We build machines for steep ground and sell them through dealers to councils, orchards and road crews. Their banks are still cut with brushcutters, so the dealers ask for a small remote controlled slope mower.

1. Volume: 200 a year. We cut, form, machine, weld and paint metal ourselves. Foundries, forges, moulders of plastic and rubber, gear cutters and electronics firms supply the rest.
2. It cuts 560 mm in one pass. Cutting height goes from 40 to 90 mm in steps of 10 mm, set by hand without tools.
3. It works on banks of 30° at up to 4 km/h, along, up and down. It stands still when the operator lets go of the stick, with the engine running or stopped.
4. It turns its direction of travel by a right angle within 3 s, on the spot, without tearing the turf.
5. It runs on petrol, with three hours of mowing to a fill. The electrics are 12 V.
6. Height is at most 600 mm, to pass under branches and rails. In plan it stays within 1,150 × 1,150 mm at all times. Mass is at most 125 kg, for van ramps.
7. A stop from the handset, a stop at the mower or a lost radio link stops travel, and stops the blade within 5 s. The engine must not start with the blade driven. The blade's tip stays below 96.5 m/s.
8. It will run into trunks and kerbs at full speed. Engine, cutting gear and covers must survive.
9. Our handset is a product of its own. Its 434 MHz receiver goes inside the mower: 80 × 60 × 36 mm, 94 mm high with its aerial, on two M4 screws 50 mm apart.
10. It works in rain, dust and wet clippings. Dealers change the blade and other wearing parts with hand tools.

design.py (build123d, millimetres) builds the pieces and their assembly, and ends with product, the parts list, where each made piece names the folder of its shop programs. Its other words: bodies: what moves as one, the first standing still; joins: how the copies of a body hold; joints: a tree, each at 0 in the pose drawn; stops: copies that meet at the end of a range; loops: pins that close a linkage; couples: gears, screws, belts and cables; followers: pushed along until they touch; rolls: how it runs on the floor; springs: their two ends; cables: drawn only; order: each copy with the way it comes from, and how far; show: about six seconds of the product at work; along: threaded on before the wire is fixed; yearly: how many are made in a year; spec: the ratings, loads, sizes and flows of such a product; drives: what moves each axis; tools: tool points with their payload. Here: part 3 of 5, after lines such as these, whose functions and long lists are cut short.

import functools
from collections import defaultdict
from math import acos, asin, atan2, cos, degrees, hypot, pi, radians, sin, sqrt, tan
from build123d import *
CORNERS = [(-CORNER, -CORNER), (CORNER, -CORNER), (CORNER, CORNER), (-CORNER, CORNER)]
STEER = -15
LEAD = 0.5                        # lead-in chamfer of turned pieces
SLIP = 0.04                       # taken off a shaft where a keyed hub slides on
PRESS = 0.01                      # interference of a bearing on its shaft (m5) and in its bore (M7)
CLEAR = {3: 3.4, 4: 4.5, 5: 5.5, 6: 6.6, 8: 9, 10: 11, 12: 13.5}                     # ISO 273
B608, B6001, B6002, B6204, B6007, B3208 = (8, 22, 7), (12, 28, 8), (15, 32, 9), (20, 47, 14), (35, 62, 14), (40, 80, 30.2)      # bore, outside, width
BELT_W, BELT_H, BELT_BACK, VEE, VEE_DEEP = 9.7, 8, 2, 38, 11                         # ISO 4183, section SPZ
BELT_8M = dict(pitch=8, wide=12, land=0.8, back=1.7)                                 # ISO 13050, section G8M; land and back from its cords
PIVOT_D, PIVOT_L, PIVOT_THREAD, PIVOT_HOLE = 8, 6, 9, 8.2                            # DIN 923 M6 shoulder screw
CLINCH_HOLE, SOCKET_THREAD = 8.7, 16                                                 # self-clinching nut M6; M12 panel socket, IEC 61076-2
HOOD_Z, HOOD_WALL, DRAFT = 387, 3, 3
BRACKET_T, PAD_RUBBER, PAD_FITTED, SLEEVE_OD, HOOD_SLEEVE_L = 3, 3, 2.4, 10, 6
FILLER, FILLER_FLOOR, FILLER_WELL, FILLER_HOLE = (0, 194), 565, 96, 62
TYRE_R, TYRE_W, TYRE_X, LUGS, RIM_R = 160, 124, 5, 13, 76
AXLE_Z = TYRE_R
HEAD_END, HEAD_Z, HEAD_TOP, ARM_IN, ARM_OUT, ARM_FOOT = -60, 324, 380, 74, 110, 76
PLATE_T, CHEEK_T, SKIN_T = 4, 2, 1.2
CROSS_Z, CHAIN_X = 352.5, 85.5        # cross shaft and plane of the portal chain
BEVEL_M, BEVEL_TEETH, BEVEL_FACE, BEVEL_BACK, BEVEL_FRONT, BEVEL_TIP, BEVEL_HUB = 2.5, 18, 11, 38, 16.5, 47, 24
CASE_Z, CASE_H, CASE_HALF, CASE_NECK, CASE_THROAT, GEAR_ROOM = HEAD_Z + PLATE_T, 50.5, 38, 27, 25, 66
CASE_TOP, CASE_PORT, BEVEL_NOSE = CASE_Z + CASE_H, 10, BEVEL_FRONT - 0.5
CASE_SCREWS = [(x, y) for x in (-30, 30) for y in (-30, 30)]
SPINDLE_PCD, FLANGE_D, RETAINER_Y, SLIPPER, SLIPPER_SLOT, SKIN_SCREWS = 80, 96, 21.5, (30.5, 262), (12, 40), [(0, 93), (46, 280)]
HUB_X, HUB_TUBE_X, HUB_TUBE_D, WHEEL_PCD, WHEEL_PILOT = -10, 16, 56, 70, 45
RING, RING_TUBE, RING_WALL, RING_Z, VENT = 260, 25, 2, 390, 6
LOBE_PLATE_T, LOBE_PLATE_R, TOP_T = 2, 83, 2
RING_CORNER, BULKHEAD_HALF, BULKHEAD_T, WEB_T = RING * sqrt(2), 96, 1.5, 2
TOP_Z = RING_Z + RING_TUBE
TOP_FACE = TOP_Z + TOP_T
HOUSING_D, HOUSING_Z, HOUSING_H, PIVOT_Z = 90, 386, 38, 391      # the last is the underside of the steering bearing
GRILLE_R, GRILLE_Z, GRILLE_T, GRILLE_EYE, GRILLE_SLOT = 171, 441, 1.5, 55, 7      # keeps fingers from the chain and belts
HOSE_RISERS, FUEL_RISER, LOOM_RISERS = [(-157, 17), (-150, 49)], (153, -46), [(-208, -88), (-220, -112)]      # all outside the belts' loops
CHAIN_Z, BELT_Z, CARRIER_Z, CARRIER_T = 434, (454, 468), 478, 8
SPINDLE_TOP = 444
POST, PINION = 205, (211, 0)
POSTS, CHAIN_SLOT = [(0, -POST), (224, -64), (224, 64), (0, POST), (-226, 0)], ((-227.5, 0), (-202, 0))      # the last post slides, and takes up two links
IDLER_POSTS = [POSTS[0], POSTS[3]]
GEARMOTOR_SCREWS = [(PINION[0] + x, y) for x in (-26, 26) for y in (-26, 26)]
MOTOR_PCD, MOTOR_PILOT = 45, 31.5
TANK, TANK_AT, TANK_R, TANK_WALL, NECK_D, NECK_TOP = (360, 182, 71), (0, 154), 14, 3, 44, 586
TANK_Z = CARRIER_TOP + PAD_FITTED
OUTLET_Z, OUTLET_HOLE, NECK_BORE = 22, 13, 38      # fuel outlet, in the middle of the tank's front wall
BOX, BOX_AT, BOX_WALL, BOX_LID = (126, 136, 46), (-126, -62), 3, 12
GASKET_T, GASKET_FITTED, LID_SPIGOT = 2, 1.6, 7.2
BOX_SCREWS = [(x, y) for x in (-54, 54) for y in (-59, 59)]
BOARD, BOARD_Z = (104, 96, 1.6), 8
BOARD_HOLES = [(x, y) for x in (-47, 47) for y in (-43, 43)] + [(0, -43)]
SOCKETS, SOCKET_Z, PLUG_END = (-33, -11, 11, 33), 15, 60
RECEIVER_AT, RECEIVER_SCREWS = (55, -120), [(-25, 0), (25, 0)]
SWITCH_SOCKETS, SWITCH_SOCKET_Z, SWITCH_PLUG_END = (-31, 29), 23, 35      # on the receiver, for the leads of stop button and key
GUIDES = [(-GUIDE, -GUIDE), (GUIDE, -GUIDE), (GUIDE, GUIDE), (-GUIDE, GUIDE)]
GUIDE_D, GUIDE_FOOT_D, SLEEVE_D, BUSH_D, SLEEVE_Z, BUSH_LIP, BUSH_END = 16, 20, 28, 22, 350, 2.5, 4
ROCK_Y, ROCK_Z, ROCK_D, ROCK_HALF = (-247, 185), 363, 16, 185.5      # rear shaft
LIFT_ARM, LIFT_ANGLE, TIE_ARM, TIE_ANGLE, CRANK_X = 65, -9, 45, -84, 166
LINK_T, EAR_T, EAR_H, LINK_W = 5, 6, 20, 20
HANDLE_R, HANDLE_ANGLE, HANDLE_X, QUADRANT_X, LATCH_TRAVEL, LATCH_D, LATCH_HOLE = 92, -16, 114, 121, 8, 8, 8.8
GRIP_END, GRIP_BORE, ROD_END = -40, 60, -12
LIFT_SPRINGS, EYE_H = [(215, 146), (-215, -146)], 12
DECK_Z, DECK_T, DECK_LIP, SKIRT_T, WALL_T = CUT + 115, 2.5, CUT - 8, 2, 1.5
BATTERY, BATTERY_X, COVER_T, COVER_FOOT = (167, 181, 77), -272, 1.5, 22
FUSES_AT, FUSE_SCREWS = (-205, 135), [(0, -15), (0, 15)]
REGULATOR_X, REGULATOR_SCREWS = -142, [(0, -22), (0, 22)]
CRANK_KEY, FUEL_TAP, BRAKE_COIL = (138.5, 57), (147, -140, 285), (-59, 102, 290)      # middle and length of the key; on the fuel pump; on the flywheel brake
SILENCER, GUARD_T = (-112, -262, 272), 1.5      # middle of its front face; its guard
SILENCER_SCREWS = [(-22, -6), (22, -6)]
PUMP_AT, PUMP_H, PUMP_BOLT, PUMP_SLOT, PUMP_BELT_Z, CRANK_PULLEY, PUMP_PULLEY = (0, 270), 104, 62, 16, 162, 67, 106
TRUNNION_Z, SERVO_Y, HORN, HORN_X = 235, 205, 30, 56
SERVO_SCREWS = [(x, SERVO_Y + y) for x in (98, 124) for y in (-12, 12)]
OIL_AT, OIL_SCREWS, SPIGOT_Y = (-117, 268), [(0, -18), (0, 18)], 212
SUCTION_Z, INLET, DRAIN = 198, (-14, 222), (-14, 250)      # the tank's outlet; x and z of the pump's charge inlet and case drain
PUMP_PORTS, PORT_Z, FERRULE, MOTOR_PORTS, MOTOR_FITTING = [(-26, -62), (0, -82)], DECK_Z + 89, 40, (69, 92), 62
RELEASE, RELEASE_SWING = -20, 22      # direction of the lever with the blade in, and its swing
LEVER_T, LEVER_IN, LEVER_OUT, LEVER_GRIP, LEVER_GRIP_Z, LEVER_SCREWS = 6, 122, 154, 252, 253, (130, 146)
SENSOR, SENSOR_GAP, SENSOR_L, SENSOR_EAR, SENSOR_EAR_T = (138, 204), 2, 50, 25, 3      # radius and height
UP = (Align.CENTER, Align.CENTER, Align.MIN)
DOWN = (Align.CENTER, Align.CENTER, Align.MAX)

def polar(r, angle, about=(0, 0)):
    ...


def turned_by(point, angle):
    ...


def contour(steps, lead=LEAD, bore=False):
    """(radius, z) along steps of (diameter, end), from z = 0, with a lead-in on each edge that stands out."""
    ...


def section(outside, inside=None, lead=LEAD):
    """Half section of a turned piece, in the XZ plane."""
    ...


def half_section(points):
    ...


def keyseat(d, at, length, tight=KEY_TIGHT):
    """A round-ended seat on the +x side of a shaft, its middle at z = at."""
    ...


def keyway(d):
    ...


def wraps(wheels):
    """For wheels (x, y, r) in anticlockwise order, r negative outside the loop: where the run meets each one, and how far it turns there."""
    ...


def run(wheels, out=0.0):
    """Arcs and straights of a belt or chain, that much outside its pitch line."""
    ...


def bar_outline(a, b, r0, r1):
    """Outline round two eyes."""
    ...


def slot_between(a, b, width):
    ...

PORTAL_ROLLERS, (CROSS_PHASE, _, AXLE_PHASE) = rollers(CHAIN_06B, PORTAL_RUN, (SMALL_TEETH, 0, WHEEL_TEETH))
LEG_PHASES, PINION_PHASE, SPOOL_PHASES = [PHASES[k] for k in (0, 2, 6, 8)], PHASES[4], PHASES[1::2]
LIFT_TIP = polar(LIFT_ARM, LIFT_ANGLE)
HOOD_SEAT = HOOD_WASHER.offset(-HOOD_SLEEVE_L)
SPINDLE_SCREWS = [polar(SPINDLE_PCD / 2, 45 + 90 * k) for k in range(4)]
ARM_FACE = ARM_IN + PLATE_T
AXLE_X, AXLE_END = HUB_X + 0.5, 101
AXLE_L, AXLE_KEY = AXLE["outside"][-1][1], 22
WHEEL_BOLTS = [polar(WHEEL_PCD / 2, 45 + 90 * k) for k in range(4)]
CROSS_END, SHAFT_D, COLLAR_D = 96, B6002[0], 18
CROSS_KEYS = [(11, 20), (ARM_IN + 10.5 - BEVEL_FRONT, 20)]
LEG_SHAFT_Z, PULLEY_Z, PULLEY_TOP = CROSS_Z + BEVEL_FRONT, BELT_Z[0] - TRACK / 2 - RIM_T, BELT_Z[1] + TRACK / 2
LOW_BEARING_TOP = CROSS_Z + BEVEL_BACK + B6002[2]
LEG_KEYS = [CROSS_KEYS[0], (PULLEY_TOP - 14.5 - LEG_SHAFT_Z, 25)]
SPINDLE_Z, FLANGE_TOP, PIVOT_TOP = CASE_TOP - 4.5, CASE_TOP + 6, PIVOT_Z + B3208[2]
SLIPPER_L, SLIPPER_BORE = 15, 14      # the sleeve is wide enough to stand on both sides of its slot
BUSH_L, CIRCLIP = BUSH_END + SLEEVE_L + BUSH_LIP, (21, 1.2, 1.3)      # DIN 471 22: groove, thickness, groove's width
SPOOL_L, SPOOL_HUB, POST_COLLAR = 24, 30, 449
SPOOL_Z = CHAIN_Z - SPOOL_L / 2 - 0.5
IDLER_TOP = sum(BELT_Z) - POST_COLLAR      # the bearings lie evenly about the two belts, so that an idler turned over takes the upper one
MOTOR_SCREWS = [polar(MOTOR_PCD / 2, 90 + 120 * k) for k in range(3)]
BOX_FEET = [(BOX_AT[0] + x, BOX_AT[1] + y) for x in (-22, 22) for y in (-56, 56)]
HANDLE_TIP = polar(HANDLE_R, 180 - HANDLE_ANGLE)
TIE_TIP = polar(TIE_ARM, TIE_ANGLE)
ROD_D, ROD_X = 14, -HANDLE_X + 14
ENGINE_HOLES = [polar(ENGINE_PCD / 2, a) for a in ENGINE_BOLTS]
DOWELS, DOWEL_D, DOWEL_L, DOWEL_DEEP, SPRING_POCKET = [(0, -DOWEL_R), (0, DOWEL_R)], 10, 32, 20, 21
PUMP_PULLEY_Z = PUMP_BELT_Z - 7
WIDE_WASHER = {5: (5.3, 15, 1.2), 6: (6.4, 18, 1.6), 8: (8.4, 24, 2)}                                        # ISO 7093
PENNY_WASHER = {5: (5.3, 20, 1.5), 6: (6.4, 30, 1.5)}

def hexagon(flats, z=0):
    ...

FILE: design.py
def make_outer_ring(bore, outside, width):
    """With its balls and seals, which stand back from the faces."""
    ball, land = bore + 0.32 * (outside - bore) + 0.1, outside - 0.3 * (outside - bore)
    with BuildPart() as ring:
        revolve(half_section([(ball / 2, 0.3), (land / 2, 0.3), (land / 2, 0), *contour([(outside, width)], 0.3), (land / 2, width), (land / 2, width - 0.3), (ball / 2, width - 0.3)]), Axis.Z)
    return ring.part


def make_key(d, length):
    with BuildPart() as key:
        add(keyseat(d, 0, length, 0))
    return key.part


def make_axle_key():
    """Form AB: its square end lies at z = 0, flush with the axle's."""
    with BuildPart() as key:
        add(keyseat(20, 0, 2 * AXLE_KEY, 0))
        split(bisect_by=Plane.XY)
    return key.part


def make_dowel():
    with BuildPart() as dowel:
        revolve(section([(DOWEL_D + PRESS, DOWEL_L)]), Axis.Z)
    return dowel.part


def make_mitre_gear():
    """Straight bevel gear; its cones meet at the origin, and a gap lies on +x."""
    m, r = BEVEL_M, BEVEL_M * BEVEL_TEETH / 2
    cone = r * sqrt(2)
    toe, base = 1 - BEVEL_FACE / cone, cone * cos(radians(20))
    heel = lambda h: (r + h / sqrt(2), r - h / sqrt(2))
    involute = lambda radius: tan(acos(base / radius)) - acos(base / radius)
    gap = lambda h: (pi * m / 2 + 0.15) / 2 / cone + involute(max(cone + h, base)) - involute(cone)
    flank = [((cone + h) * cos(gap(h)) - cone, (cone + h) * sin(gap(h))) for h in (-1.2 * m, -0.65 * m, -0.3 * m, 0, 0.35 * m, 0.7 * m, 1.2 * m)]
    space = [Vector(heel(h)[0], y, heel(h)[1]) for h, y in flank + [(h, -y) for h, y in flank[::-1]]]
    with BuildPart() as gear:
        front, tip = [(toe * x, toe * z) for x, z in (heel(-1.2 * m), heel(m))], BEVEL_TIP / 2
        tips = [(tip, tip * heel(m)[1] / heel(m)[0]), (tip, 2 * r - tip), heel(-1.6 * m)]
        back = [(BEVEL_HUB / 2, tips[-1][1]), (BEVEL_HUB / 2, BEVEL_BACK - LEAD), (BEVEL_HUB / 2 - LEAD, BEVEL_BACK), (SHAFT_D / 2, BEVEL_BACK)]
        revolve(half_section([(SHAFT_D / 2, BEVEL_NOSE), (front[0][0], BEVEL_NOSE), front[1], *tips, *back]), Axis.Z)
        cutter = Solid.make_loft([Wire.make_polygon([p * k for p in space]) for k in (0.55, 1.1)], ruled=True)
        with PolarLocations(0, BEVEL_TEETH):
            add(cutter, mode=Mode.SUBTRACT)
        extrude(keyway(SHAFT_D), 40, both=True, mode=Mode.SUBTRACT)
    return gear.part


def make_chain(chain, wheels, centres):
    """Rollers between two bands of link plates."""
    plates = Face(Wire(run(wheels, chain["high"] / 2)), [Wire(run(wheels, -chain["high"] / 2))])
    with BuildPart() as loop:
        for side in (1, -1):
            extrude(Pos(0, 0, side * chain["inside"] / 2) * plates, (chain["outside"] - chain["inside"]) / 2, dir=(0, 0, side))
        with Locations(*centres):
            Cylinder(chain["roller"] / 2, chain["inside"] + 1)
    return loop.part


def make_belt(wheels):
    x, y, r = wheels[0]
    inner = BELT_W / 2 - BELT_H * tan(radians(VEE / 2))
    wedge = half_section([(r + BELT_BACK, -BELT_W / 2), (r + BELT_BACK, BELT_W / 2), (r + BELT_BACK - BELT_H, inner), (r + BELT_BACK - BELT_H, -inner)])
    with BuildPart() as belt:
        sweep(Pos(x, y) * Rot(0, 0, wraps(wheels)[0][0]) * wedge, Wire(run(wheels)))
    return belt.part


def make_toothed_belt(wheels):
    with BuildPart() as belt:
        extrude(Face(Wire(run(wheels, BELT_8M["back"])), [Wire(run(wheels, -BELT_8M["land"]))]), BELT_8M["wide"] / 2, both=True)
    return belt.part


def make_gas_spring():
    """A traction spring of size 6/19; it hangs from its eye, which is the origin."""
    with BuildPart() as body:
        revolve(half_section([(3.1, -165), (9.5, -165), (9.5, -18), (7, -14), (0, -14), (0, -80), (3.1, -80)]), Axis.Z)
        extrude(Plane.XZ * slot_between((0, 0), (0, -14), 14), LINK_T / 2, both=True)
        with Locations(Rot(90, 0, 0)):
            Cylinder(PIVOT_HOLE / 2, 10, mode=Mode.SUBTRACT)
    return body.part


def make_gas_rod():
    """It stands on its eye, which is the origin."""
    with BuildPart() as rod:
        revolve(half_section([(0, 12), (5, 12), (5, 19), (3, 19), (3, 95), (0, 95)]), Axis.Z)
        extrude(Plane.YZ * bar_outline((0, 0), (0, 12), 7, 4), LINK_T / 2, both=True)
        with Locations(Rot(0, 90, 0)):
            Cylinder(PIVOT_HOLE / 2, 10, mode=Mode.SUBTRACT)
    return rod.part


# ================================================================ bought: wheels
def make_tyre():
    half, bead = TYRE_W / 2, 44
    with BuildPart(mode=Mode.PRIVATE) as lug:
        with BuildSketch(Plane.XZ):
            with BuildLine():
                crown = CenterArc((0, 0), TYRE_R, 21, -42)
                Polyline(crown @ 1, (TYRE_R - 18, -half), (TYRE_R - 36, 1.5 - half), (TYRE_R - 22, -35), (TYRE_R - 22, 35), (TYRE_R - 36, half - 1.5), (TYRE_R - 18, half), crown @ 0)
            make_face()
        revolve(axis=Axis.Z)
        with BuildSketch(Plane.YZ.offset(100)):
            Polygon((-32, -3), (-22, -9), (10, 26), (33, half + 1), (15, half + 1), (-3, 32), align=None)
        extrude(amount=70, mode=Mode.INTERSECT)
    with BuildPart() as tyre:
        with BuildSketch(Plane.XZ):
            for wall, mode in ((0, Mode.ADD), (6, Mode.SUBTRACT)):
                with BuildLine() as casing:
                    side = [(RIM_R + 12, bead - wall), (112, half - 2 - wall), polar(TYRE_R - 11 - wall, 20)]
                    other = [(r, -z) for r, z in side[::-1]]
                    ThreePointArc(*side)
                    ThreePointArc(side[-1], (TYRE_R - 11 - wall, 0), other[0])
                    ThreePointArc(*other)
                    Polyline(other[-1], (RIM_R, wall - bead), (RIM_R, bead - wall), side[0])
                make_face(casing.edges(), mode=mode)
        revolve(axis=Axis.Z)
        hands = (lug.part, lug.part.mirror(Plane.XY))
        add([hands[k % 2].rotate(Axis.Z, k * 180 / LUGS, transform=True) for k in range(2 * LUGS)])
    return tyre.part


def make_rim():
    disc, bead = -TYRE_X, 44
    side = [(RIM_R + 13, bead + 5), (RIM_R + 11, bead), (RIM_R, bead), (RIM_R, 26), (66, 18)]
    inside = [(64, 19), (RIM_R - 2, 27), (RIM_R - 2, bead + 2), (RIM_R + 9.6, bead + 2), (RIM_R + 11, bead + 5)]
    web = [(64, -15), (52, disc - 3), (WHEEL_PILOT / 2, disc - 3), (WHEEL_PILOT / 2, disc), (53, disc), (64, -11)]
    with BuildPart() as rim:
        revolve(half_section(side + [(r, -z) for r, z in side[::-1] + inside[::-1]] + web + inside), Axis.Z)
        with Locations(*WHEEL_BOLTS):
            Hole(CLEAR[10] / 2)
        with Locations(Pos(69, 0, -21) * Rot(0, -150, 0)):      # valve
            Cylinder(4, 24, align=UP)
    return rim.part


# ================================================================ bought: engine, hydraulics and electrics
def block(x0, x1, y0, y1, z0, z1, r=4):
    """A box with round upright edges, between these faces."""
    with BuildPart(mode=Mode.PRIVATE) as box:
        with BuildSketch(Pos((x0 + x1) / 2, (y0 + y1) / 2, z0)):
            RectangleRounded(x1 - x0, y1 - y0, r)
        extrude(amount=z1 - z0)
    return box.part


def blind(d, depth):
    """A tapped hole of a bought unit, from z = 0 upward."""
    return Solid.make_cylinder(d / 2, depth)


def make_engine():
    """Vertical-shaft four-stroke; z = 0 is its base, and the cylinder points to -y."""
    with BuildPart() as engine:
        crankcase, cowl = [(15.1, -9), (40, -9), (44, 0), (116, 0), (116, 20), (100, 28), (104, 135)], [(148, 152), (148, 200), (136, 218), (100, 226), (92, 233)]
        revolve(half_section([*crankcase, *cowl, (0, 233), (0, 120), (15.1, 120)]), Axis.Z)
        with Locations((0, 0, 233)), PolarLocations(62, 18):      # the cooling fan's screen
            Box(50, 8, 6, mode=Mode.SUBTRACT)
        add(block(-42, 42, -232, -80, 42, 112))      # cylinder
        add([block(-62, 62, -236, -110, z, z + 4, 10) for z in range(36, 110, 11)])      # its fins
        add(block(-78, 78, -186, -90, 113, 196, 25))      # air duct
        add(block(-58, 58, -254, -230, 30, 117, 9))      # head
        add(block(72, 138, -244, -122, 48, 140, 12))      # air filter and carburettor
        add(block(40, 80, -190, -160, 62, 92))
        add(block(-80, -40, -200, -170, 72, 102))      # exhaust port
        with Locations((100, 72, 38)):      # starter and its solenoid
            Cylinder(32, 112, align=UP)
        with Locations((116, 32, 60)):
            Cylinder(16, 50, align=UP)
        with Locations((-84, 64, 20)):      # oil filler
            Cylinder(13, 125, align=UP)
        with Locations(Pos(BRAKE_COIL) * Pos(0, 0, -DECK_Z)):      # solenoid that holds the flywheel brake off
            Cylinder(12, 50, align=UP)
        add(block(130, FUEL_TAP[0] + 9, FUEL_TAP[1] - 35, FUEL_TAP[1], 80, 120))      # fuel pump, worked by the crankcase's pulses
        with Locations(Pos(FUEL_TAP) * Pos(0, 0, -DECK_Z) * Rot(90, 0, 0)):
            add(blind(8, 10), mode=Mode.SUBTRACT)
        with Locations(Pos(10, -254, 62) * Rot(90, 0, 0)):      # spark plug cap
            Cylinder(9, 24, align=UP)
        with Locations(*ENGINE_HOLES):
            add(blind(8, 20), mode=Mode.SUBTRACT)
    return engine.part


def make_engine_trim():
    """The grey shroud over the cylinder head."""
    with BuildPart() as trim:
        with BuildSketch(Plane.XZ.offset(186)):
            Polygon((-50, 117), (52, 117), (46, 147), (-44, 147), align=None)
        extrude(amount=74)
        fillet(trim.edges().group_by(Axis.Y)[0].group_by(Axis.Z)[-1], 8)
        with Locations((0, -260, 134)):
            Box(16, 6, 7, mode=Mode.SUBTRACT)
    return trim.part


def make_primer():
    """The carburettor's bright plate with the primer, and the float bowl's screw."""
    with BuildPart() as primer:
        with BuildSketch(Plane.XZ.offset(244)):
            with Locations((100, 88)):
                RectangleRounded(26, 26, 4)
            with Locations((96, 62)):
                Rectangle(6, 30)
        extrude(amount=2)
        with BuildSketch(Plane.XZ.offset(246)):
            with Locations((100, 88), (96, 52)):
                Circle(7)
        extrude(amount=6)
    return primer.part


def make_silencer():
    x, y, z = SILENCER[0], SILENCER[1], SILENCER[2] - DECK_Z
    with BuildPart() as silencer:
        with BuildSketch(Plane.XZ.offset(-y - 8)):
            with Locations((x, z)):
                RectangleRounded(64, 62, 16)
        extrude(amount=-110)
        with BuildSketch(Plane.XZ.offset(-y)):
            with Locations(*[(x + u, z + v) for u, v in SILENCER_SCREWS], (x, z - 3)):
                Circle(6)
        extrude(amount=-8)
        with Locations(*[Pos(x + u, y, z + v) * Rot(-90, 0, 0) for u, v in SILENCER_SCREWS]):
            add(blind(5, 14), mode=Mode.SUBTRACT)
        with Locations(Pos(x, y, z - 3) * Rot(-90, 0, 0)):
            add(blind(10, 30), mode=Mode.SUBTRACT)
    return silencer.part


def make_output(steps, d, key_at, key_length, thread, depth):
    """The shaft of a bought unit, from its free end at z = 0: keyed, its end tapped."""
    with BuildPart() as shaft:
        revolve(section(steps), Axis.Z)
        add(keyseat(d, key_at, key_length), mode=Mode.SUBTRACT)
        add(blind(thread, depth), mode=Mode.SUBTRACT)
    return shaft.part


def fan_guard():
    """A slotted cage on the pump's head, shut all round the fan; no finger passes its slots."""
    r, high, wall, slot = 66, 25, 1.5, 6
    with BuildPart(mode=Mode.PRIVATE) as cage:
        revolve(half_section([(22, 0), (r, 0), (r, high), (0, high), (0, high - wall), (r - wall, high - wall), (r - wall, wall), (22, wall)]), Axis.Z)
        with PolarLocations(45, 18):
            Box(32, slot, 3 * high, mode=Mode.SUBTRACT)
        with Locations((0, 0, high / 2)), PolarLocations(r, 36, 5):
            Box(10, slot, high - 10, mode=Mode.SUBTRACT)
    return cage.part


def make_pump():
    with BuildPart() as pump:
        with BuildSketch():
            add(bar_outline((0, 0), (0, PUMP_BOLT), 40, 12))
            add(bar_outline((0, 0), (0, -PUMP_BOLT), 40, 12))
        extrude(amount=20)
        add(block(-42, 42, -42, 42, 20, 74, 16))
        add([block(-50, 40, -36, 52, z, z + 3, 16) for z in range(26, 70, 8)])      # cooling fins
        add(block(-48, 48, -44, 44, 74, PUMP_H, 6))
        add(Pos(0, 0, PUMP_H) * fan_guard())
        with Locations(Pos(42, 0, TRUNNION_Z - DECK_Z) * Rot(0, 90, 0)):
            Cylinder(16, 16)
            Cylinder(7.1, 30, mode=Mode.SUBTRACT)
        for x, y in PUMP_PORTS:      # ports A and B, each with its elbow and its hose's ferrule
            with Locations(Pos(x, -44, PORT_Z - DECK_Z) * Rot(90, 0, 0)):
                Cylinder(7, -44 - y, align=UP)
            with Locations(Pos(x + 8, y, PORT_Z - DECK_Z) * Rot(0, -90, 0)):
                Cylinder(9, FERRULE + 8, align=UP)
        with Locations(*[Pos(x, -40, z - DECK_Z) * Rot(90, 0, 0) for x, z in (INLET, DRAIN)]):      # charge inlet and case drain
            Cylinder(7.5, PUMP_AT[1] - 40 - SPIGOT_Y, align=UP)
        with Locations(Pos(0, 44, 89) * Rot(-90, 0, 0)):      # bypass bolt
            add(Solid.extrude(hexagon(16), (0, 0, 10)))
        Hole(10.1)
        with Locations((0, PUMP_BOLT), (0, -PUMP_BOLT)):
            add(blind(8, 20), mode=Mode.SUBTRACT)
    return pump.part


PUMP_SHAFT_Z = PUMP_PULLEY_Z + 0.5


def make_pump_shaft():
    """With the cooling fan on its upper end."""
    top = DECK_Z + PUMP_H + 2 - PUMP_SHAFT_Z
    with BuildPart() as shaft:
        add(make_output([(16 - SLIP, 21.5), (20, top), (40, top + 16)], 16, 11, 16, 6, 18))
        with Locations((0, 0, top + 8)), PolarLocations(38, 7):
            Box(42, 24, 2, rotation=(30, 0, 0))
    return shaft.part


def make_trunnion():
    """Along z, from the middle of the pump."""
    with BuildPart() as trunnion:
        with Locations((0, 0, 28)):
            Cylinder(7, HORN_X - 28, align=UP)
        with Locations((0, 0, HORN_X)):
            Box(9.5, 9.5, EAR_T - 0.4, align=UP)
        with Locations(Pos(0, 0, HORN_X + EAR_T - 0.4) * Rot(180, 0, 0)):
            add(blind(5, 14), mode=Mode.SUBTRACT)
    return trunnion.part


def make_servo():
    with BuildPart() as servo:
        add(block(HORN_X + 24, 134, SERVO_Y - 17, SERVO_Y + 17, 0, 64))
        with Locations(Pos(HORN_X + 24, SERVO_Y, TRUNNION_Z - DECK_Z) * Rot(0, 90, 0)):
            add(blind(10.2, 14), mode=Mode.SUBTRACT)
        with Locations(*SERVO_SCREWS):
            add(blind(4, 10), mode=Mode.SUBTRACT)
    return servo.part


def make_servo_horn():
    with BuildPart() as horn:
        with BuildSketch():
            add(bar_outline((0, 0), (0, HORN), 11, 9))
            with Locations((0, HORN)):
                Circle(6 / 2, mode=Mode.SUBTRACT)
        extrude(amount=EAR_T)
        Cylinder(5, 37.9, align=UP)
    return horn.part


def make_oil_tank():
    """Finned, in the draught of the pump's fan. The pump draws from its floor, and the case drain returns under the oil's level."""
    with BuildPart() as tank:
        add(block(-31, 31, -40, 40, 0, 115, 8))
        with Locations((0, 0, 12)), GridLocations(0, 10, 1, 7):
            Box(78, 2.5, 98, align=UP)
        with Locations((0, 0, 115)):      # filler cap and breather
            Cylinder(16, 14, align=UP)
        with Locations(*[Pos(0, -40, z - DECK_Z) * Rot(90, 0, 0) for z in (SUCTION_Z, DRAIN[1])]):
            Cylinder(7.5, OIL_AT[1] - 40 - SPIGOT_Y, align=UP)
        with Locations(*OIL_SCREWS):
            add(blind(6, 12), mode=Mode.SUBTRACT)
    return tank.part


PORT_ANGLES = [degrees(atan2(y, x)) for x, y in HOSE_RISERS]


def make_orbit_motor():
    with BuildPart() as motor:
        revolve(half_section([(10.1, -2), (MOTOR_PILOT / 2, -2), (MOTOR_PILOT / 2, 0), (30, 0), (30, 40), (28, 40), (28, 54), (30, 54), (30, 106), (0, 106), (0, 30), (10.1, 30)]), Axis.Z)
        with Locations(*[Pos(0, 0, z) * Rot(0, 0, angle) * Pos(26, 0, 0) * Rot(0, 90, 0) for z, angle in zip(MOTOR_PORTS, PORT_ANGLES)]):      # ports G 3/8, with their hoses' nuts and ferrules
            add(Solid.extrude(hexagon(19), (0, 0, 16)))
            Cylinder(9, MOTOR_FITTING - 26, align=UP)
        with Locations(Pos(28, 0, 98) * Rot(0, 90, 0)):      # bleed screw, at the top of the circuit
            add(Solid.extrude(hexagon(10), (0, 0, 10)))
        with Locations(*MOTOR_SCREWS):
            add(blind(6, 16), mode=Mode.SUBTRACT)
    return motor.part


def make_gearmotor():
    """Worm box about z, its motor lying along -y."""
    with BuildPart() as unit:
        add(block(-36, 36, -36, 36, 0, 18, 8))
        with Locations((0, 0, 18)):
            Cylinder(42, 38, align=UP)
        with Locations(Pos(-36, 44, 37) * Rot(90, 0, 0)):
            Cylinder(17, 90, align=UP)
        with Locations(Pos(-36, -46, 37) * Rot(90, 0, 0)):
            Cylinder(30, 118, align=UP)
            Cylinder(14, 126, align=UP)
        add(blind(25.2, 40), mode=Mode.SUBTRACT)
        with Locations(*[(x - PINION[0], y) for x, y in GEARMOTOR_SCREWS]):
            add(blind(6, 16), mode=Mode.SUBTRACT)
    return unit.part


def make_battery():
    with BuildPart() as battery:
        Box(*BATTERY, align=UP)
        fillet(battery.edges(), 3)
        with Locations(*[(BATTERY[0] / 2, y, 58) for y in (-72, 72)]):      # terminals
            Box(16, 12, 12)
    return battery.part


def make_fuse_box():
    with BuildPart() as box:
        add(block(-24, 24, -28, 28, 0, 40))
        add(block(-26, 26, -30, 30, 40, 54))
        with Locations(*FUSE_SCREWS):
            add(blind(4, 10), mode=Mode.SUBTRACT)
    return box.part


def make_regulator():
    with BuildPart() as regulator:
        add(block(-18, 18, -35, 35, 0, 16))
        with Locations((0, 0, 16)), GridLocations(7, 0, 5, 1):
            Box(2, 62, 10, align=UP)
        with Locations(*REGULATOR_SCREWS):
            add(blind(4, 10), mode=Mode.SUBTRACT)
    return regulator.part


def make_receiver():
    with BuildPart() as receiver:
        add(block(-40, 40, -30, 30, 0, 36, 6))
        with Locations((25, 15, 36)):      # aerial
            Cylinder(5, 58, align=UP)
        with Locations(*[Pos(x, -30, SWITCH_SOCKET_Z) * Rot(90, 0, 0) for x in SWITCH_SOCKETS]):
            Cylinder(8 / 2, 9, align=UP)
        with Locations(*RECEIVER_SCREWS):
            add(blind(4, 10), mode=Mode.SUBTRACT)
    return receiver.part

def make_control_box():
    x, y, h = BOX[0] / 2, BOX[1] / 2, BOX[2]
    with BuildPart() as box:
        add(block(-x, x, -y, y, 0, h, 8))
        add(block(BOX_WALL - x, x - BOX_WALL, BOX_WALL - y, y - BOX_WALL, BOX_WALL, h, 5), mode=Mode.SUBTRACT)
        with Locations(*BOX_SCREWS):
            Cylinder(7, h, align=UP)
        with Locations(*BOARD_HOLES):
            Cylinder(3.5, BOARD_Z, align=UP)
        with Locations(*[(u - BOX_AT[0], v - BOX_AT[1]) for u, v in BOX_FEET]):
            Cylinder(5, 12, align=UP)
            add(blind(4, 10), mode=Mode.SUBTRACT)
        with Locations(*[(u, v, h - 12) for u, v in BOX_SCREWS]):
            add(blind(4, 12), mode=Mode.SUBTRACT)
        with Locations(*[(u, v, BOARD_Z - 6) for u, v in BOARD_HOLES]):
            add(blind(3, 6), mode=Mode.SUBTRACT)
        with Locations(*[Pos(u, -y, SOCKET_Z) * Rot(-90, 0, 0) for u in SOCKETS]):
            add(blind(SOCKET_THREAD, BOX_WALL), mode=Mode.SUBTRACT)
    return box.part


def make_box_lid():
    x, y = BOX[0] / 2, BOX[1] / 2
    with BuildPart() as lid:
        add(block(-x, x, -y, y, 0, BOX_LID, 8))
        add(block(BOX_WALL - x, x - BOX_WALL, BOX_WALL - y, y - BOX_WALL, 0, BOX_LID - BOX_WALL, 5), mode=Mode.SUBTRACT)
        with Locations(*BOX_SCREWS):
            Cylinder(7, BOX_LID, align=UP)
            Cylinder(LID_SPIGOT / 2, GASKET_FITTED, align=DOWN)      # sets the gasket's squeeze
            Hole(CLEAR[4] / 2)
    return lid.part


def make_socket():
    """Its short leads end in a plug of the board."""
    with BuildPart() as socket:
        revolve(half_section([(0, -6), (SOCKET_THREAD / 2, -6), (SOCKET_THREAD / 2, 4), (6, 4), (6, 14), (0, 14)]), Axis.Z)
        extrude(hexagon(18), 4)
    return socket.part


def make_plug(thread, start, deep, end):
    """Moulded on its lead; its nut goes over the socket's barrel, from start to deep."""
    r = 0.66 * thread
    with BuildPart() as plug:
        revolve(half_section([(thread / 2, start), (r, start), (r, deep + 3), (r - 1, deep + 3), (r - 1, end - 12), (r - 3, end), (0, end), (0, deep), (thread / 2, deep)]), Axis.Z)
    return plug.part


def make_stop_button():
    with BuildPart() as button:
        revolve(half_section([(0, -42), (10.5, -42), (10.5, -14), (11, -14), (11, 0), (15, 0), (15, 4), (10, 4), (10, 9), (20, 9), (20, 14), (16, 18), (8, 20), (0, 20.5)]), Axis.Z)
    return button.part


def make_key_switch():
    with BuildPart() as switch:
        revolve(half_section([(0, -36), (10.5, -36), (10.5, -14), (11, -14), (11, 0), (14, 0), (13, 5), (0, 5)]), Axis.Z)
        with BuildSketch(Plane.XZ):      # the key, with the hole for its ring
            add(bar_outline((0, 8), (0, 19), 4.5, 10))
            with Locations((0, 24)):
                Circle(2.5, mode=Mode.SUBTRACT)
        extrude(amount=1.5, both=True)
    return switch.part


def make_sensor():
    with BuildPart() as sensor:
        revolve(section([(8, SENSOR_L)]), Axis.Z)
    return sensor.part


def make_filler_neck():
    """Its top is z = 0."""
    foot = TANK_Z + TANK[2] - NECK_TOP
    with BuildPart() as neck:
        revolve(half_section([(16, foot - 5), (NECK_BORE / 2 - 0.1, foot - 5), (NECK_BORE / 2 - 0.1, foot), (28, foot), (28, foot + 3), (NECK_D / 2, foot + 3), (NECK_D / 2, 0), (16, 0)]), Axis.Z)
    return neck.part


def make_fuel_cap():
    with BuildPart() as cap:
        revolve(half_section([(NECK_D / 2, -14), (28, -14), (28, 3), (25, 6), (0, 6), (0, 0), (NECK_D / 2, 0)]), Axis.Z)
        with PolarLocations(30, 12):
            Cylinder(3.5, 40, mode=Mode.SUBTRACT)
    return cap.part


def make_filler_boot():
    """Seals the well's floor, which is z = 0, to the neck, over which its lip is stretched: spilt petrol and rain stay outside."""
    hole, neck = FILLER_HOLE / 2, NECK_D / 2 - 1.2
    with BuildPart() as boot:
        revolve(half_section([(hole - 2, -5), (hole, -5), (hole + 0.8, -HOOD_WALL), (hole, -HOOD_WALL), (hole, 0), (hole + 5, 0), (hole + 5, 1.5), (hole, 2.5), (neck, 3), (neck, 1), (hole - 2, 0)]), Axis.Z)
    return boot.part


def make_fuel_pickup():
    """Grommet and elbow, z out of the tank's wall; inside, a limp hose whose weighted filter lies on the floor."""
    low, weight = TANK_WALL + 8.1 - OUTLET_Z, -135
    with BuildPart() as pickup:
        revolve(half_section([(0, -8), (6, -8), (7.4, -TANK_WALL), (OUTLET_HOLE / 2 + 0.3, -TANK_WALL), (OUTLET_HOLE / 2 + 0.3, 0), (10, 0), (10, 3), (5, 3), (5, 16), (0, 16)]), Axis.Z)
        with Locations(Pos(0, 0, 11) * Rot(0, 90, 0)):
            Cylinder(4.5, 22, align=UP)
        with BuildLine() as line:
            FilletPolyline((0, 0, -6), (0, 0, -35), (0, low, -85), (0, low, weight - 2), radius=80)
        with BuildSketch(Plane.XY.offset(-6)):
            Circle(3)
        sweep(path=line.line)
        with Locations((0, low, weight)):
            Cylinder(8, 28, align=DOWN)
    return pickup.part


def make_fuel_tap():
    with BuildPart() as tap:
        revolve(half_section([(0, -9), (4, -9), (4, 0), (7, 0), (7, 14), (4.5, 14), (4.5, 22), (0, 22)]), Axis.Z)
        with Locations((0, 12, 7)):
            Box(4, 16, 10)
    return tap.part


def make_lever_grip():
    """Along x, from its open end."""
    with BuildPart() as grip:
        with BuildSketch(Plane.YZ):
            Ellipse(13, 8)
        extrude(amount=92)
        fillet(grip.edges().sort_by(Axis.X)[-1], 4)
        extrude(slot_between((-20, 0), (80.3, 0), 17.4), LEVER_T / 2 - 0.2, both=True, mode=Mode.SUBTRACT)
    return grip.part


# ================================================================ where each copy lies, on which body, and in what order it goes on
PLACES, BODIES, JOINS, ORDER = defaultdict(list), defaultdict(list, frame=[]), [], []
HERE, OVER = Location(), Rot(180, 0, 0)
ABOVE, BELOW = (0, 0, 1), (0, 0, -1)
ARMS = [Rot(0, 0, 225 + 90 * k) for k in range(4)]


def along_x(x, y, z, turn=0):
    """z along +x, x upward."""
    return Plane((x, y, z), x_dir=(0, 0, 1), z_dir=(1, 0, 0)).location * Rot(0, 0, turn)


def upright(x, y, z):
    """A plate across x: its own x along y, its own y upward."""
    return Plane((x, y, z), x_dir=(0, 1, 0), z_dir=(1, 0, 0)).location


def facing(x, y, z):
    """A plate across y, its z toward the front."""
    return Pos(x, y, z) * Rot(90, 0, 0)


def outward(side, x, y, z):
    """A screw along x whose head looks to that side."""
    return Pos(side * x, y, z) * Rot(0, 90 * side, 0)


def point(place, at=(0, 0, 0)):
    return [round(v, 4) for v in (place * Pos(at)).position]


def direction(place, way):
    return [round(v, 6) for v in (place * Pos(way)).position - place.position]


class Bench:
    """The steps that build one group, in a frame of its own."""

    def __init__(self, name, body, at=HERE):
        self.name, self.body, self.at, self.steps = name, body, at, []

    def copy(self, piece, place, body=None):
        PLACES[piece].append(self.at * place)
        BODIES[body or self.body].append(f"{piece}-{len(PLACES[piece])}")
        return BODIES[body or self.body][-1]

    def step(self, names, place, way, travel):
        move = {"in_place": way} if isinstance(way, str) else {"path": [direction(self.at * place, w) for w in way]} if isinstance(way, list) else {"from": direction(self.at * place, way), "travel": travel}
        self.steps.append({"put": names, **(move if self.steps else {})})

    def put(self, piece, place=HERE, way=ABOVE, travel=40, body=None, **joins):
        """One copy; way is in its own frame. A join is given as weld=copy or press=[copies]."""
        name = self.copy(piece, place, body)
        self.step([name], place, way, travel)
        JOINS.extend([name, other, how] for how, others in joins.items() for other in ([others] if isinstance(others, str) else others))
        return name

    def unit(self, parts, place=HERE, way=ABOVE, travel=40):
        """The parts of a bought unit, (piece, place, body), in one step."""
        names = [self.copy(piece, place * at, body) for piece, at, body in parts]
        self.step(names, place, way, travel)
        return names

    def screws(self, piece, places, body=None):
        return [self.put(piece, place, travel=35, body=body) for place in places]

    def bearing(self, size, place, way, inner, outer):
        return self.unit([(f"Bearing {size} inner ring", HERE, inner), (f"Bearing {size} outer ring", HERE, outer)], place, way, 110)

    def end_screw(self, size, place, body=None):
        """A wide washer and its screw, on the end of a shaft."""
        washer = self.put(f"Washer {size}", place, travel=10, body=body)
        self.screws({5: "Screw M5x12", 6: "Screw M6x16", 8: "Screw M8x20"}[size], [place * Pos(0, 0, WIDE_WASHER[size][2])], body)
        return washer

    def penny(self, size, place, body=None):
        """The same with a penny washer."""
        self.put(f"Penny washer {size}", place, travel=10, body=body)
        self.screws({5: "Screw M5x12", 6: "Screw M6x16"}[size], [place * Pos(0, 0, PENNY_WASHER[size][2])], body)

    def take(self, other, way=ABOVE, travel=100, place=HERE):
        ORDER.append({"group": other.name, "steps": other.steps})
        self.step([f"@{other.name}"], place, way, travel)


def press(*pairs):
    JOINS.extend([a, b, "press"] for a, b in pairs)


def idler(n, at, axle):
    """The even ones are turned over, for the upper belt."""
    roll = Bench(f"idler {n}", f"idler {n}", Pos(*at))
    rim = roll.put("Belt idler", Pos(0, 0, PULLEY_Z) if n % 2 else Pos(0, 0, sum(BELT_Z) - PULLEY_Z) * OVER)
    for z, way in ((POST_COLLAR, BELOW), (IDLER_TOP - B6001[2], ABOVE)):
        press(*zip(roll.bearing(6001, Pos(0, 0, z), way, "frame", roll.body), (axle, rim)))
    return roll


def build_leg(k):
    at = Pos(*CORNERS[k - 1]) * Rot(0, 0, STEER)
    leg, down, cross, wheel = f"leg {k}", f"leg shaft {k}", f"cross shaft {k}", f"wheel {k}"
    portal = Bench(f"portal {k}", leg, at)
    plate = portal.put("Portal plate")
    portal.put("Portal cheeks", way=(1, 0, 0), travel=200, weld=plate)
    portal.put("Portal cap", Pos(0, 0, HEAD_TOP - SKIN_T), weld=plate)
    tube = portal.put("Hub tube", along_x(HUB_TUBE_X, 0, AXLE_Z), BELOW, 70, weld=plate)

    box, across = Bench(f"gear case {k}", leg, at), along_x(0, 0, CROSS_Z, CROSS_PHASE)
    case = box.put("Gear case", Pos(0, 0, CASE_Z))
    box.put("Mitre gear", across, [(0, 0, -24), turned_by((60, 0), -CROSS_PHASE) + (0,)], body=cross)
    shaft = Bench(f"cross shaft {k}", cross, at * across)
    stem = shaft.put("Cross shaft", Pos(0, 0, BEVEL_FRONT))
    for x, way in ((BEVEL_BACK, BELOW), (ARM_IN - B6002[2], ABOVE)):
        press(*zip(shaft.bearing(6002, Pos(0, 0, x), way, cross, leg), (stem, case)))
    for z, length in CROSS_KEYS:
        shaft.put(f"Key 5x5x{length}", Pos(0, 0, BEVEL_FRONT + z), (1, 0, 0), 10, press=stem)
    box.take(shaft, (1, 0, 0), 70)
    nose = along_x(BEVEL_NOSE, 0, CROSS_Z) * OVER
    box.put("Penny washer 5", nose, [(0, 0, 6), (60, 0, 0)], body=cross)
    box.put("Screw M5x12", nose * Pos(0, 0, PENNY_WASHER[5][2]), travel=70, body=cross)
    box.put("Case plug", along_x(-CASE_HALF, 0, CROSS_Z) * OVER, travel=20, press=case)
    for y in (-RETAINER_Y, RETAINER_Y):
        box.end_screw(5, along_x(ARM_IN, y, CROSS_Z))
    box.put("Small sprocket", across * Pos(0, 0, ARM_IN), body=cross)
    box.penny(5, across * Pos(0, 0, CROSS_END), cross)
    portal.take(box, (1, 0, 0), 170)
    portal.screws("Countersunk screw M6x16", [Pos(x, y, HEAD_Z) * OVER for x, y in CASE_SCREWS])

    hub = along_x(0, 0, AXLE_Z, AXLE_PHASE)
    near = portal.bearing(6204, hub * Pos(0, 0, HUB_TUBE_X), BELOW, wheel, leg)
    axle = portal.put("Axle", hub * Pos(0, 0, AXLE_X), travel=120, body=wheel)
    far = portal.bearing(6204, hub * Pos(0, 0, ARM_FACE - B6204[2]), ABOVE, wheel, leg)
    press(*zip(near + far, (axle, tube) * 2))
    for end in (Pos(0, 0, AXLE_X), Pos(0, 0, AXLE_X + AXLE_L) * OVER):
        portal.put("Axle key", hub * end, (1, 0, 0), 10, wheel, press=axle)
    portal.put("Wheel hub", hub * Pos(0, 0, HUB_X), BELOW, 90, wheel)
    portal.end_screw(8, hub * Pos(0, 0, HUB_X) * OVER, wheel)
    portal.put("Wheel sprocket", hub * Pos(0, 0, ARM_FACE), body=wheel)
    portal.end_screw(8, hub * Pos(0, 0, AXLE_END), wheel)
    portal.put("Portal chain", along_x(CHAIN_X, 0, 0), "threaded")
    slipper = along_x(ARM_FACE, -SLIPPER[0], SLIPPER[1])
    portal.screws("Screw M6x30", [slipper * Pos(0, 0, -PLATE_T) * OVER])
    portal.put("Slipper sleeve", slipper)
    portal.put("Chain slipper", slipper * Pos(0, 0, 0.1))
    portal.put("Washer 6", slipper * Pos(0, 0, SLIPPER_L))
    portal.put("Lock nut M6", slipper * Pos(0, 0, SLIPPER_L + WIDE_WASHER[6][2]))

    head, turn = Bench(f"spindle {k}", leg, at), Rot(0, 0, 180 / BEVEL_TEETH - CROSS_PHASE)
    spindle = head.put("Spindle", Pos(0, 0, SPINDLE_Z))
    low = head.bearing(6002, Pos(0, 0, LOW_BEARING_TOP - B6002[2]), BELOW, down, leg)
    stem = head.put("Leg shaft", turn * Pos(0, 0, LEG_SHAFT_Z), travel=110, body=down)
    press(*zip(low + head.bearing(6002, Pos(0, 0, SPINDLE_TOP - B6002[2]), ABOVE, down, leg), (stem, spindle) * 2))
    head.put("Key 5x5x20", turn * Pos(0, 0, LEG_SHAFT_Z + LEG_KEYS[0][0]), [(4, 0, 0), (0, 0, -35)], body=down, press=stem)
    head.put("Mitre gear", turn * Pos(0, 0, CROSS_Z), BELOW, body=down)
    head.penny(5, Pos(0, 0, CROSS_Z + BEVEL_NOSE) * OVER, down)
    head.put("Key 5x5x25", turn * Pos(0, 0, LEG_SHAFT_Z + LEG_KEYS[1][0]), (1, 0, 0), 10, down, press=stem)
    portal.take(head)
    portal.screws("Countersunk screw M6x20", [Pos(x, y, FLANGE_TOP) for x, y in SPINDLE_SCREWS])
    cover = Bench(f"skin {k}", leg, at)
    skin = cover.put("Portal skin")
    for y, z in SKIN_SCREWS:
        cover.put("Skin boss", along_x(ARM_FACE, y, z), BELOW, weld=skin)
    portal.take(cover, (1, 0, 0), 200)
    portal.screws("Screw M6x16", [along_x(ARM_IN, y, z) * OVER for y, z in SKIN_SCREWS])
    portal.unit([("Rim", HERE, wheel), ("Tyre", HERE, wheel)], hub * Pos(0, 0, TYRE_X), BELOW, 140)
    portal.screws("Bolt M10x16", [hub * Pos(x, y, -3) * OVER for x, y in WHEEL_BOLTS], wheel)
    return portal, spindle, Rot(0, 0, STEER) * turn


def build_frame():
    frame = Bench("frame", "frame")
    top = frame.put("Top plate", Pos(0, 0, TOP_Z))
    tubes = []
    for k in range(4):      # MIG welded upside down in a jig
        tubes.append(frame.put("Ring tube", Rot(0, 0, 90 * k) * Pos(0, RING_TUBE / 2 - RING, RING_Z + RING_TUBE / 2), BELOW, weld=[top, *tubes[-1:], *tubes[:k // 3]]))
    for k, (corner, guide) in enumerate(zip(CORNERS, GUIDES)):
        bulkhead = frame.put("Bulkhead", ARMS[k] * upright(RING_CORNER, 0, RING_Z), (0, -1, 0), weld=[top, tubes[k]])
        web = frame.put("Arm web", ARMS[k] * Pos(RING_CORNER + BULKHEAD_T, 0, RING_Z) * Rot(90, 0, 0), (0, -1, 0), weld=[top, bulkhead])
        floor = frame.put("Lobe plate", ARMS[k] * Pos(0, 0, RING_Z - LOBE_PLATE_T), BELOW, weld=[tubes[k], tubes[k - 1], web])
        frame.put("Steering housing", Pos(*corner, HOUSING_Z), weld=[top, floor, web])
        frame.put("Guide sleeve", Pos(*guide, SLEEVE_Z), travel=80, weld=[top, floor])
        x = ROCK_HALF + 0.5 if corner[0] > 0 else -ROCK_HALF - 0.5 - LINK_T
        frame.put("Front hanger" if k < 2 else "Rear hanger", upright(x, ROCK_Y[k // 2], ROCK_Z), (0, -1, 0), weld=floor)
        bracket = Bench(f"bracket {k + 1}", "frame", ARMS[k])
        angle = bracket.put("Hood bracket", weld=top)
        bracket.put("Clinch nut M6", HOOD_SEAT.offset(-BRACKET_T).location * OVER, travel=15, press=angle)
        frame.take(bracket)
    walls = [frame.put("Grille wall", Rot(0, 0, turn) * Pos(0, 0, TOP_FACE), weld=top) for turn in (0, 180)]
    grille = frame.put("Grille", Pos(0, 0, GRILLE_Z), weld=walls)
    for k in range(4):
        frame.put("Apron" if k else "Front apron", Rot(0, 0, 90 * k), (0, -1, 0), 120, weld=top)
    frame.put("Quadrant", upright(QUADRANT_X, ROCK_Y[0], ROCK_Z), (0, -1, 0), 120, weld=[tubes[0], top])
    for at in SPRING_FRAMES:
        frame.put("Spring eye", at * facing(0, PIVOT_L / 2, TOP_Z) * OVER, (0, 1, 0), 120, weld=top)
    for k, guide in enumerate(GUIDES, 1):
        bush = frame.put("Guide bush", Pos(*guide, SLEEVE_Z - BUSH_END), travel=80, press=f"Guide sleeve-{k}")
        frame.put("Circlip 22", Pos(*guide, SLEEVE_Z - CIRCLIP[1]), BELOW, 10, snap=bush)
    for hose, at in ((12, HOSE_RISERS[0]), (12, HOSE_RISERS[1]), (8, FUEL_RISER)):
        frame.put(f"Grommet {hose}", Pos(*at, GRILLE_Z), travel=10, snap=grille)
    for at in LOOM_RISERS:
        frame.put("Loom grommet", Pos(*at, TOP_Z), travel=10, snap=top)
    for k, at in enumerate(POSTS, 1):
        stack = Bench(f"post {k}", "frame", Pos(*at))
        name = stack.put("Idler post" if at in IDLER_POSTS else "Spool post", Pos(0, 0, TOP_FACE))
        stack.put("Chain spool", Pos(0, 0, SPOOL_Z) * Rot(0, 0, SPOOL_PHASES[k - 1]), BELOW, body=f"spool {k}")
        stack.put("Thrust ring", Pos(0, 0, TOP_FACE), BELOW)
        if at in IDLER_POSTS:
            stack.take(idler(1 + IDLER_POSTS.index(at), at, name))
            stack.put("Spacer", Pos(0, 0, IDLER_TOP))
        frame.take(stack)
        frame.screws("Screw M8x20", [Pos(*at, TOP_Z) * OVER])

    for k, (rock, y) in enumerate(zip(("front rock shaft", "rear rock shaft"), ROCK_Y)):
        shaft = Bench(rock, rock, Pos(0, y, ROCK_Z))
        bar = shaft.put("Rock shaft", along_x(-ROCK_HALF, 0, 0))
        if k == 0:
            shaft.put("Rod arm", upright(-HANDLE_X - EAR_T, 0, 0), BELOW, 80, weld=bar)
            shaft.put("Latch arm", upright(HANDLE_X, 0, 0), ABOVE, 80, weld=bar)
        shaft.put("Bell crank", upright(-CRANK_X - EAR_T, 0, 0), BELOW, weld=bar)
        shaft.put("Bell crank", upright(CRANK_X, 0, 0), weld=bar)
        frame.take(shaft, BELOW)
        frame.screws("Shoulder screw", [outward(side, ROCK_HALF + PIVOT_L, y, ROCK_Z) for side in (-1, 1)], rock)
    handle = Bench("handle", "latch", Pos(0, ROCK_Y[0] + HANDLE_TIP[0], ROCK_Z + HANDLE_TIP[1]))
    handle.put("Latch grip", along_x(GRIP_END, 0, 0))
    handle.put("Latch spring", along_x(ROD_END, 0, 0), BELOW, 70)
    handle.put("Handle rod", along_x(ROD_X, 0, 0), BELOW, body="front rock shaft")
    frame.take(handle, [(-13.5, 0, 0), (0, -60, 0)])
    frame.put("Handle spacer", handle.at * along_x(-HANDLE_X, 0, 0), (0, 1, 0), body="front rock shaft")
    frame.screws("Screw M8x35", [handle.at * outward(-1, HANDLE_X + EAR_T, 0, 0)], "front rock shaft")
    frame.put("Tie rod", upright(CRANK_X - 0.5 - LINK_T, ROCK_Y[0] + TIE_TIP[0], ROCK_Z + TIE_TIP[1]), (0, -1, 0), body="tie rod")
    for rock, y in zip(("front rock shaft", "rear rock shaft"), ROCK_Y):
        frame.screws("Shoulder screw", [outward(-1, PIVOT_L - CRANK_X, y + TIE_TIP[0], ROCK_Z + TIE_TIP[1])], rock)
    for k, (side, y, rock) in enumerate(LIFTS, 1):
        x = CRANK_X + EAR_T + 0.5 if side > 0 else -CRANK_X - EAR_T - 0.5 - LINK_T
        frame.put("Lift link", upright(x, y, DECK_Z + EAR_H) * Rot(0, 0, 90), (-1, 0, 0), 60, f"lift link {k}")
        frame.put("Shoulder screw", outward(side, CRANK_X + EAR_T + PIVOT_L, y, ROCK_Z + LIFT_TIP[1]), [(0, 0, 20), (45 * side, 0, 0), (0, 0, 300)], body=rock)
    for k, at in enumerate(SPRING_FRAMES, 1):
        frame.unit([("Lift spring", Pos(0, 0, TOP_Z - EYE_H), f"lift spring {k}"), ("Lift spring rod", Pos(0, 0, DECK_Z + EYE_H), f"spring rod {k}")], at, BELOW, 100)
        frame.screws("Shoulder screw", [at * facing(0, -PIVOT_L / 2, TOP_Z - EYE_H)])
    return frame


LIFTS = [(side, y + LIFT_TIP[0], rock) for y, rock in zip(ROCK_Y, ("front rock shaft", "rear rock shaft")) for side in (-1, 1)]
SPRING_FRAMES = [Pos(x, y) * Rot(0, 0, 0 if x > 0 else 180) for x, y in LIFT_SPRINGS]
BLADE_IN, BLADE_OUT = Rot(0, 0, RELEASE), Rot(0, 0, RELEASE + RELEASE_SWING)      # x along the clutch lever
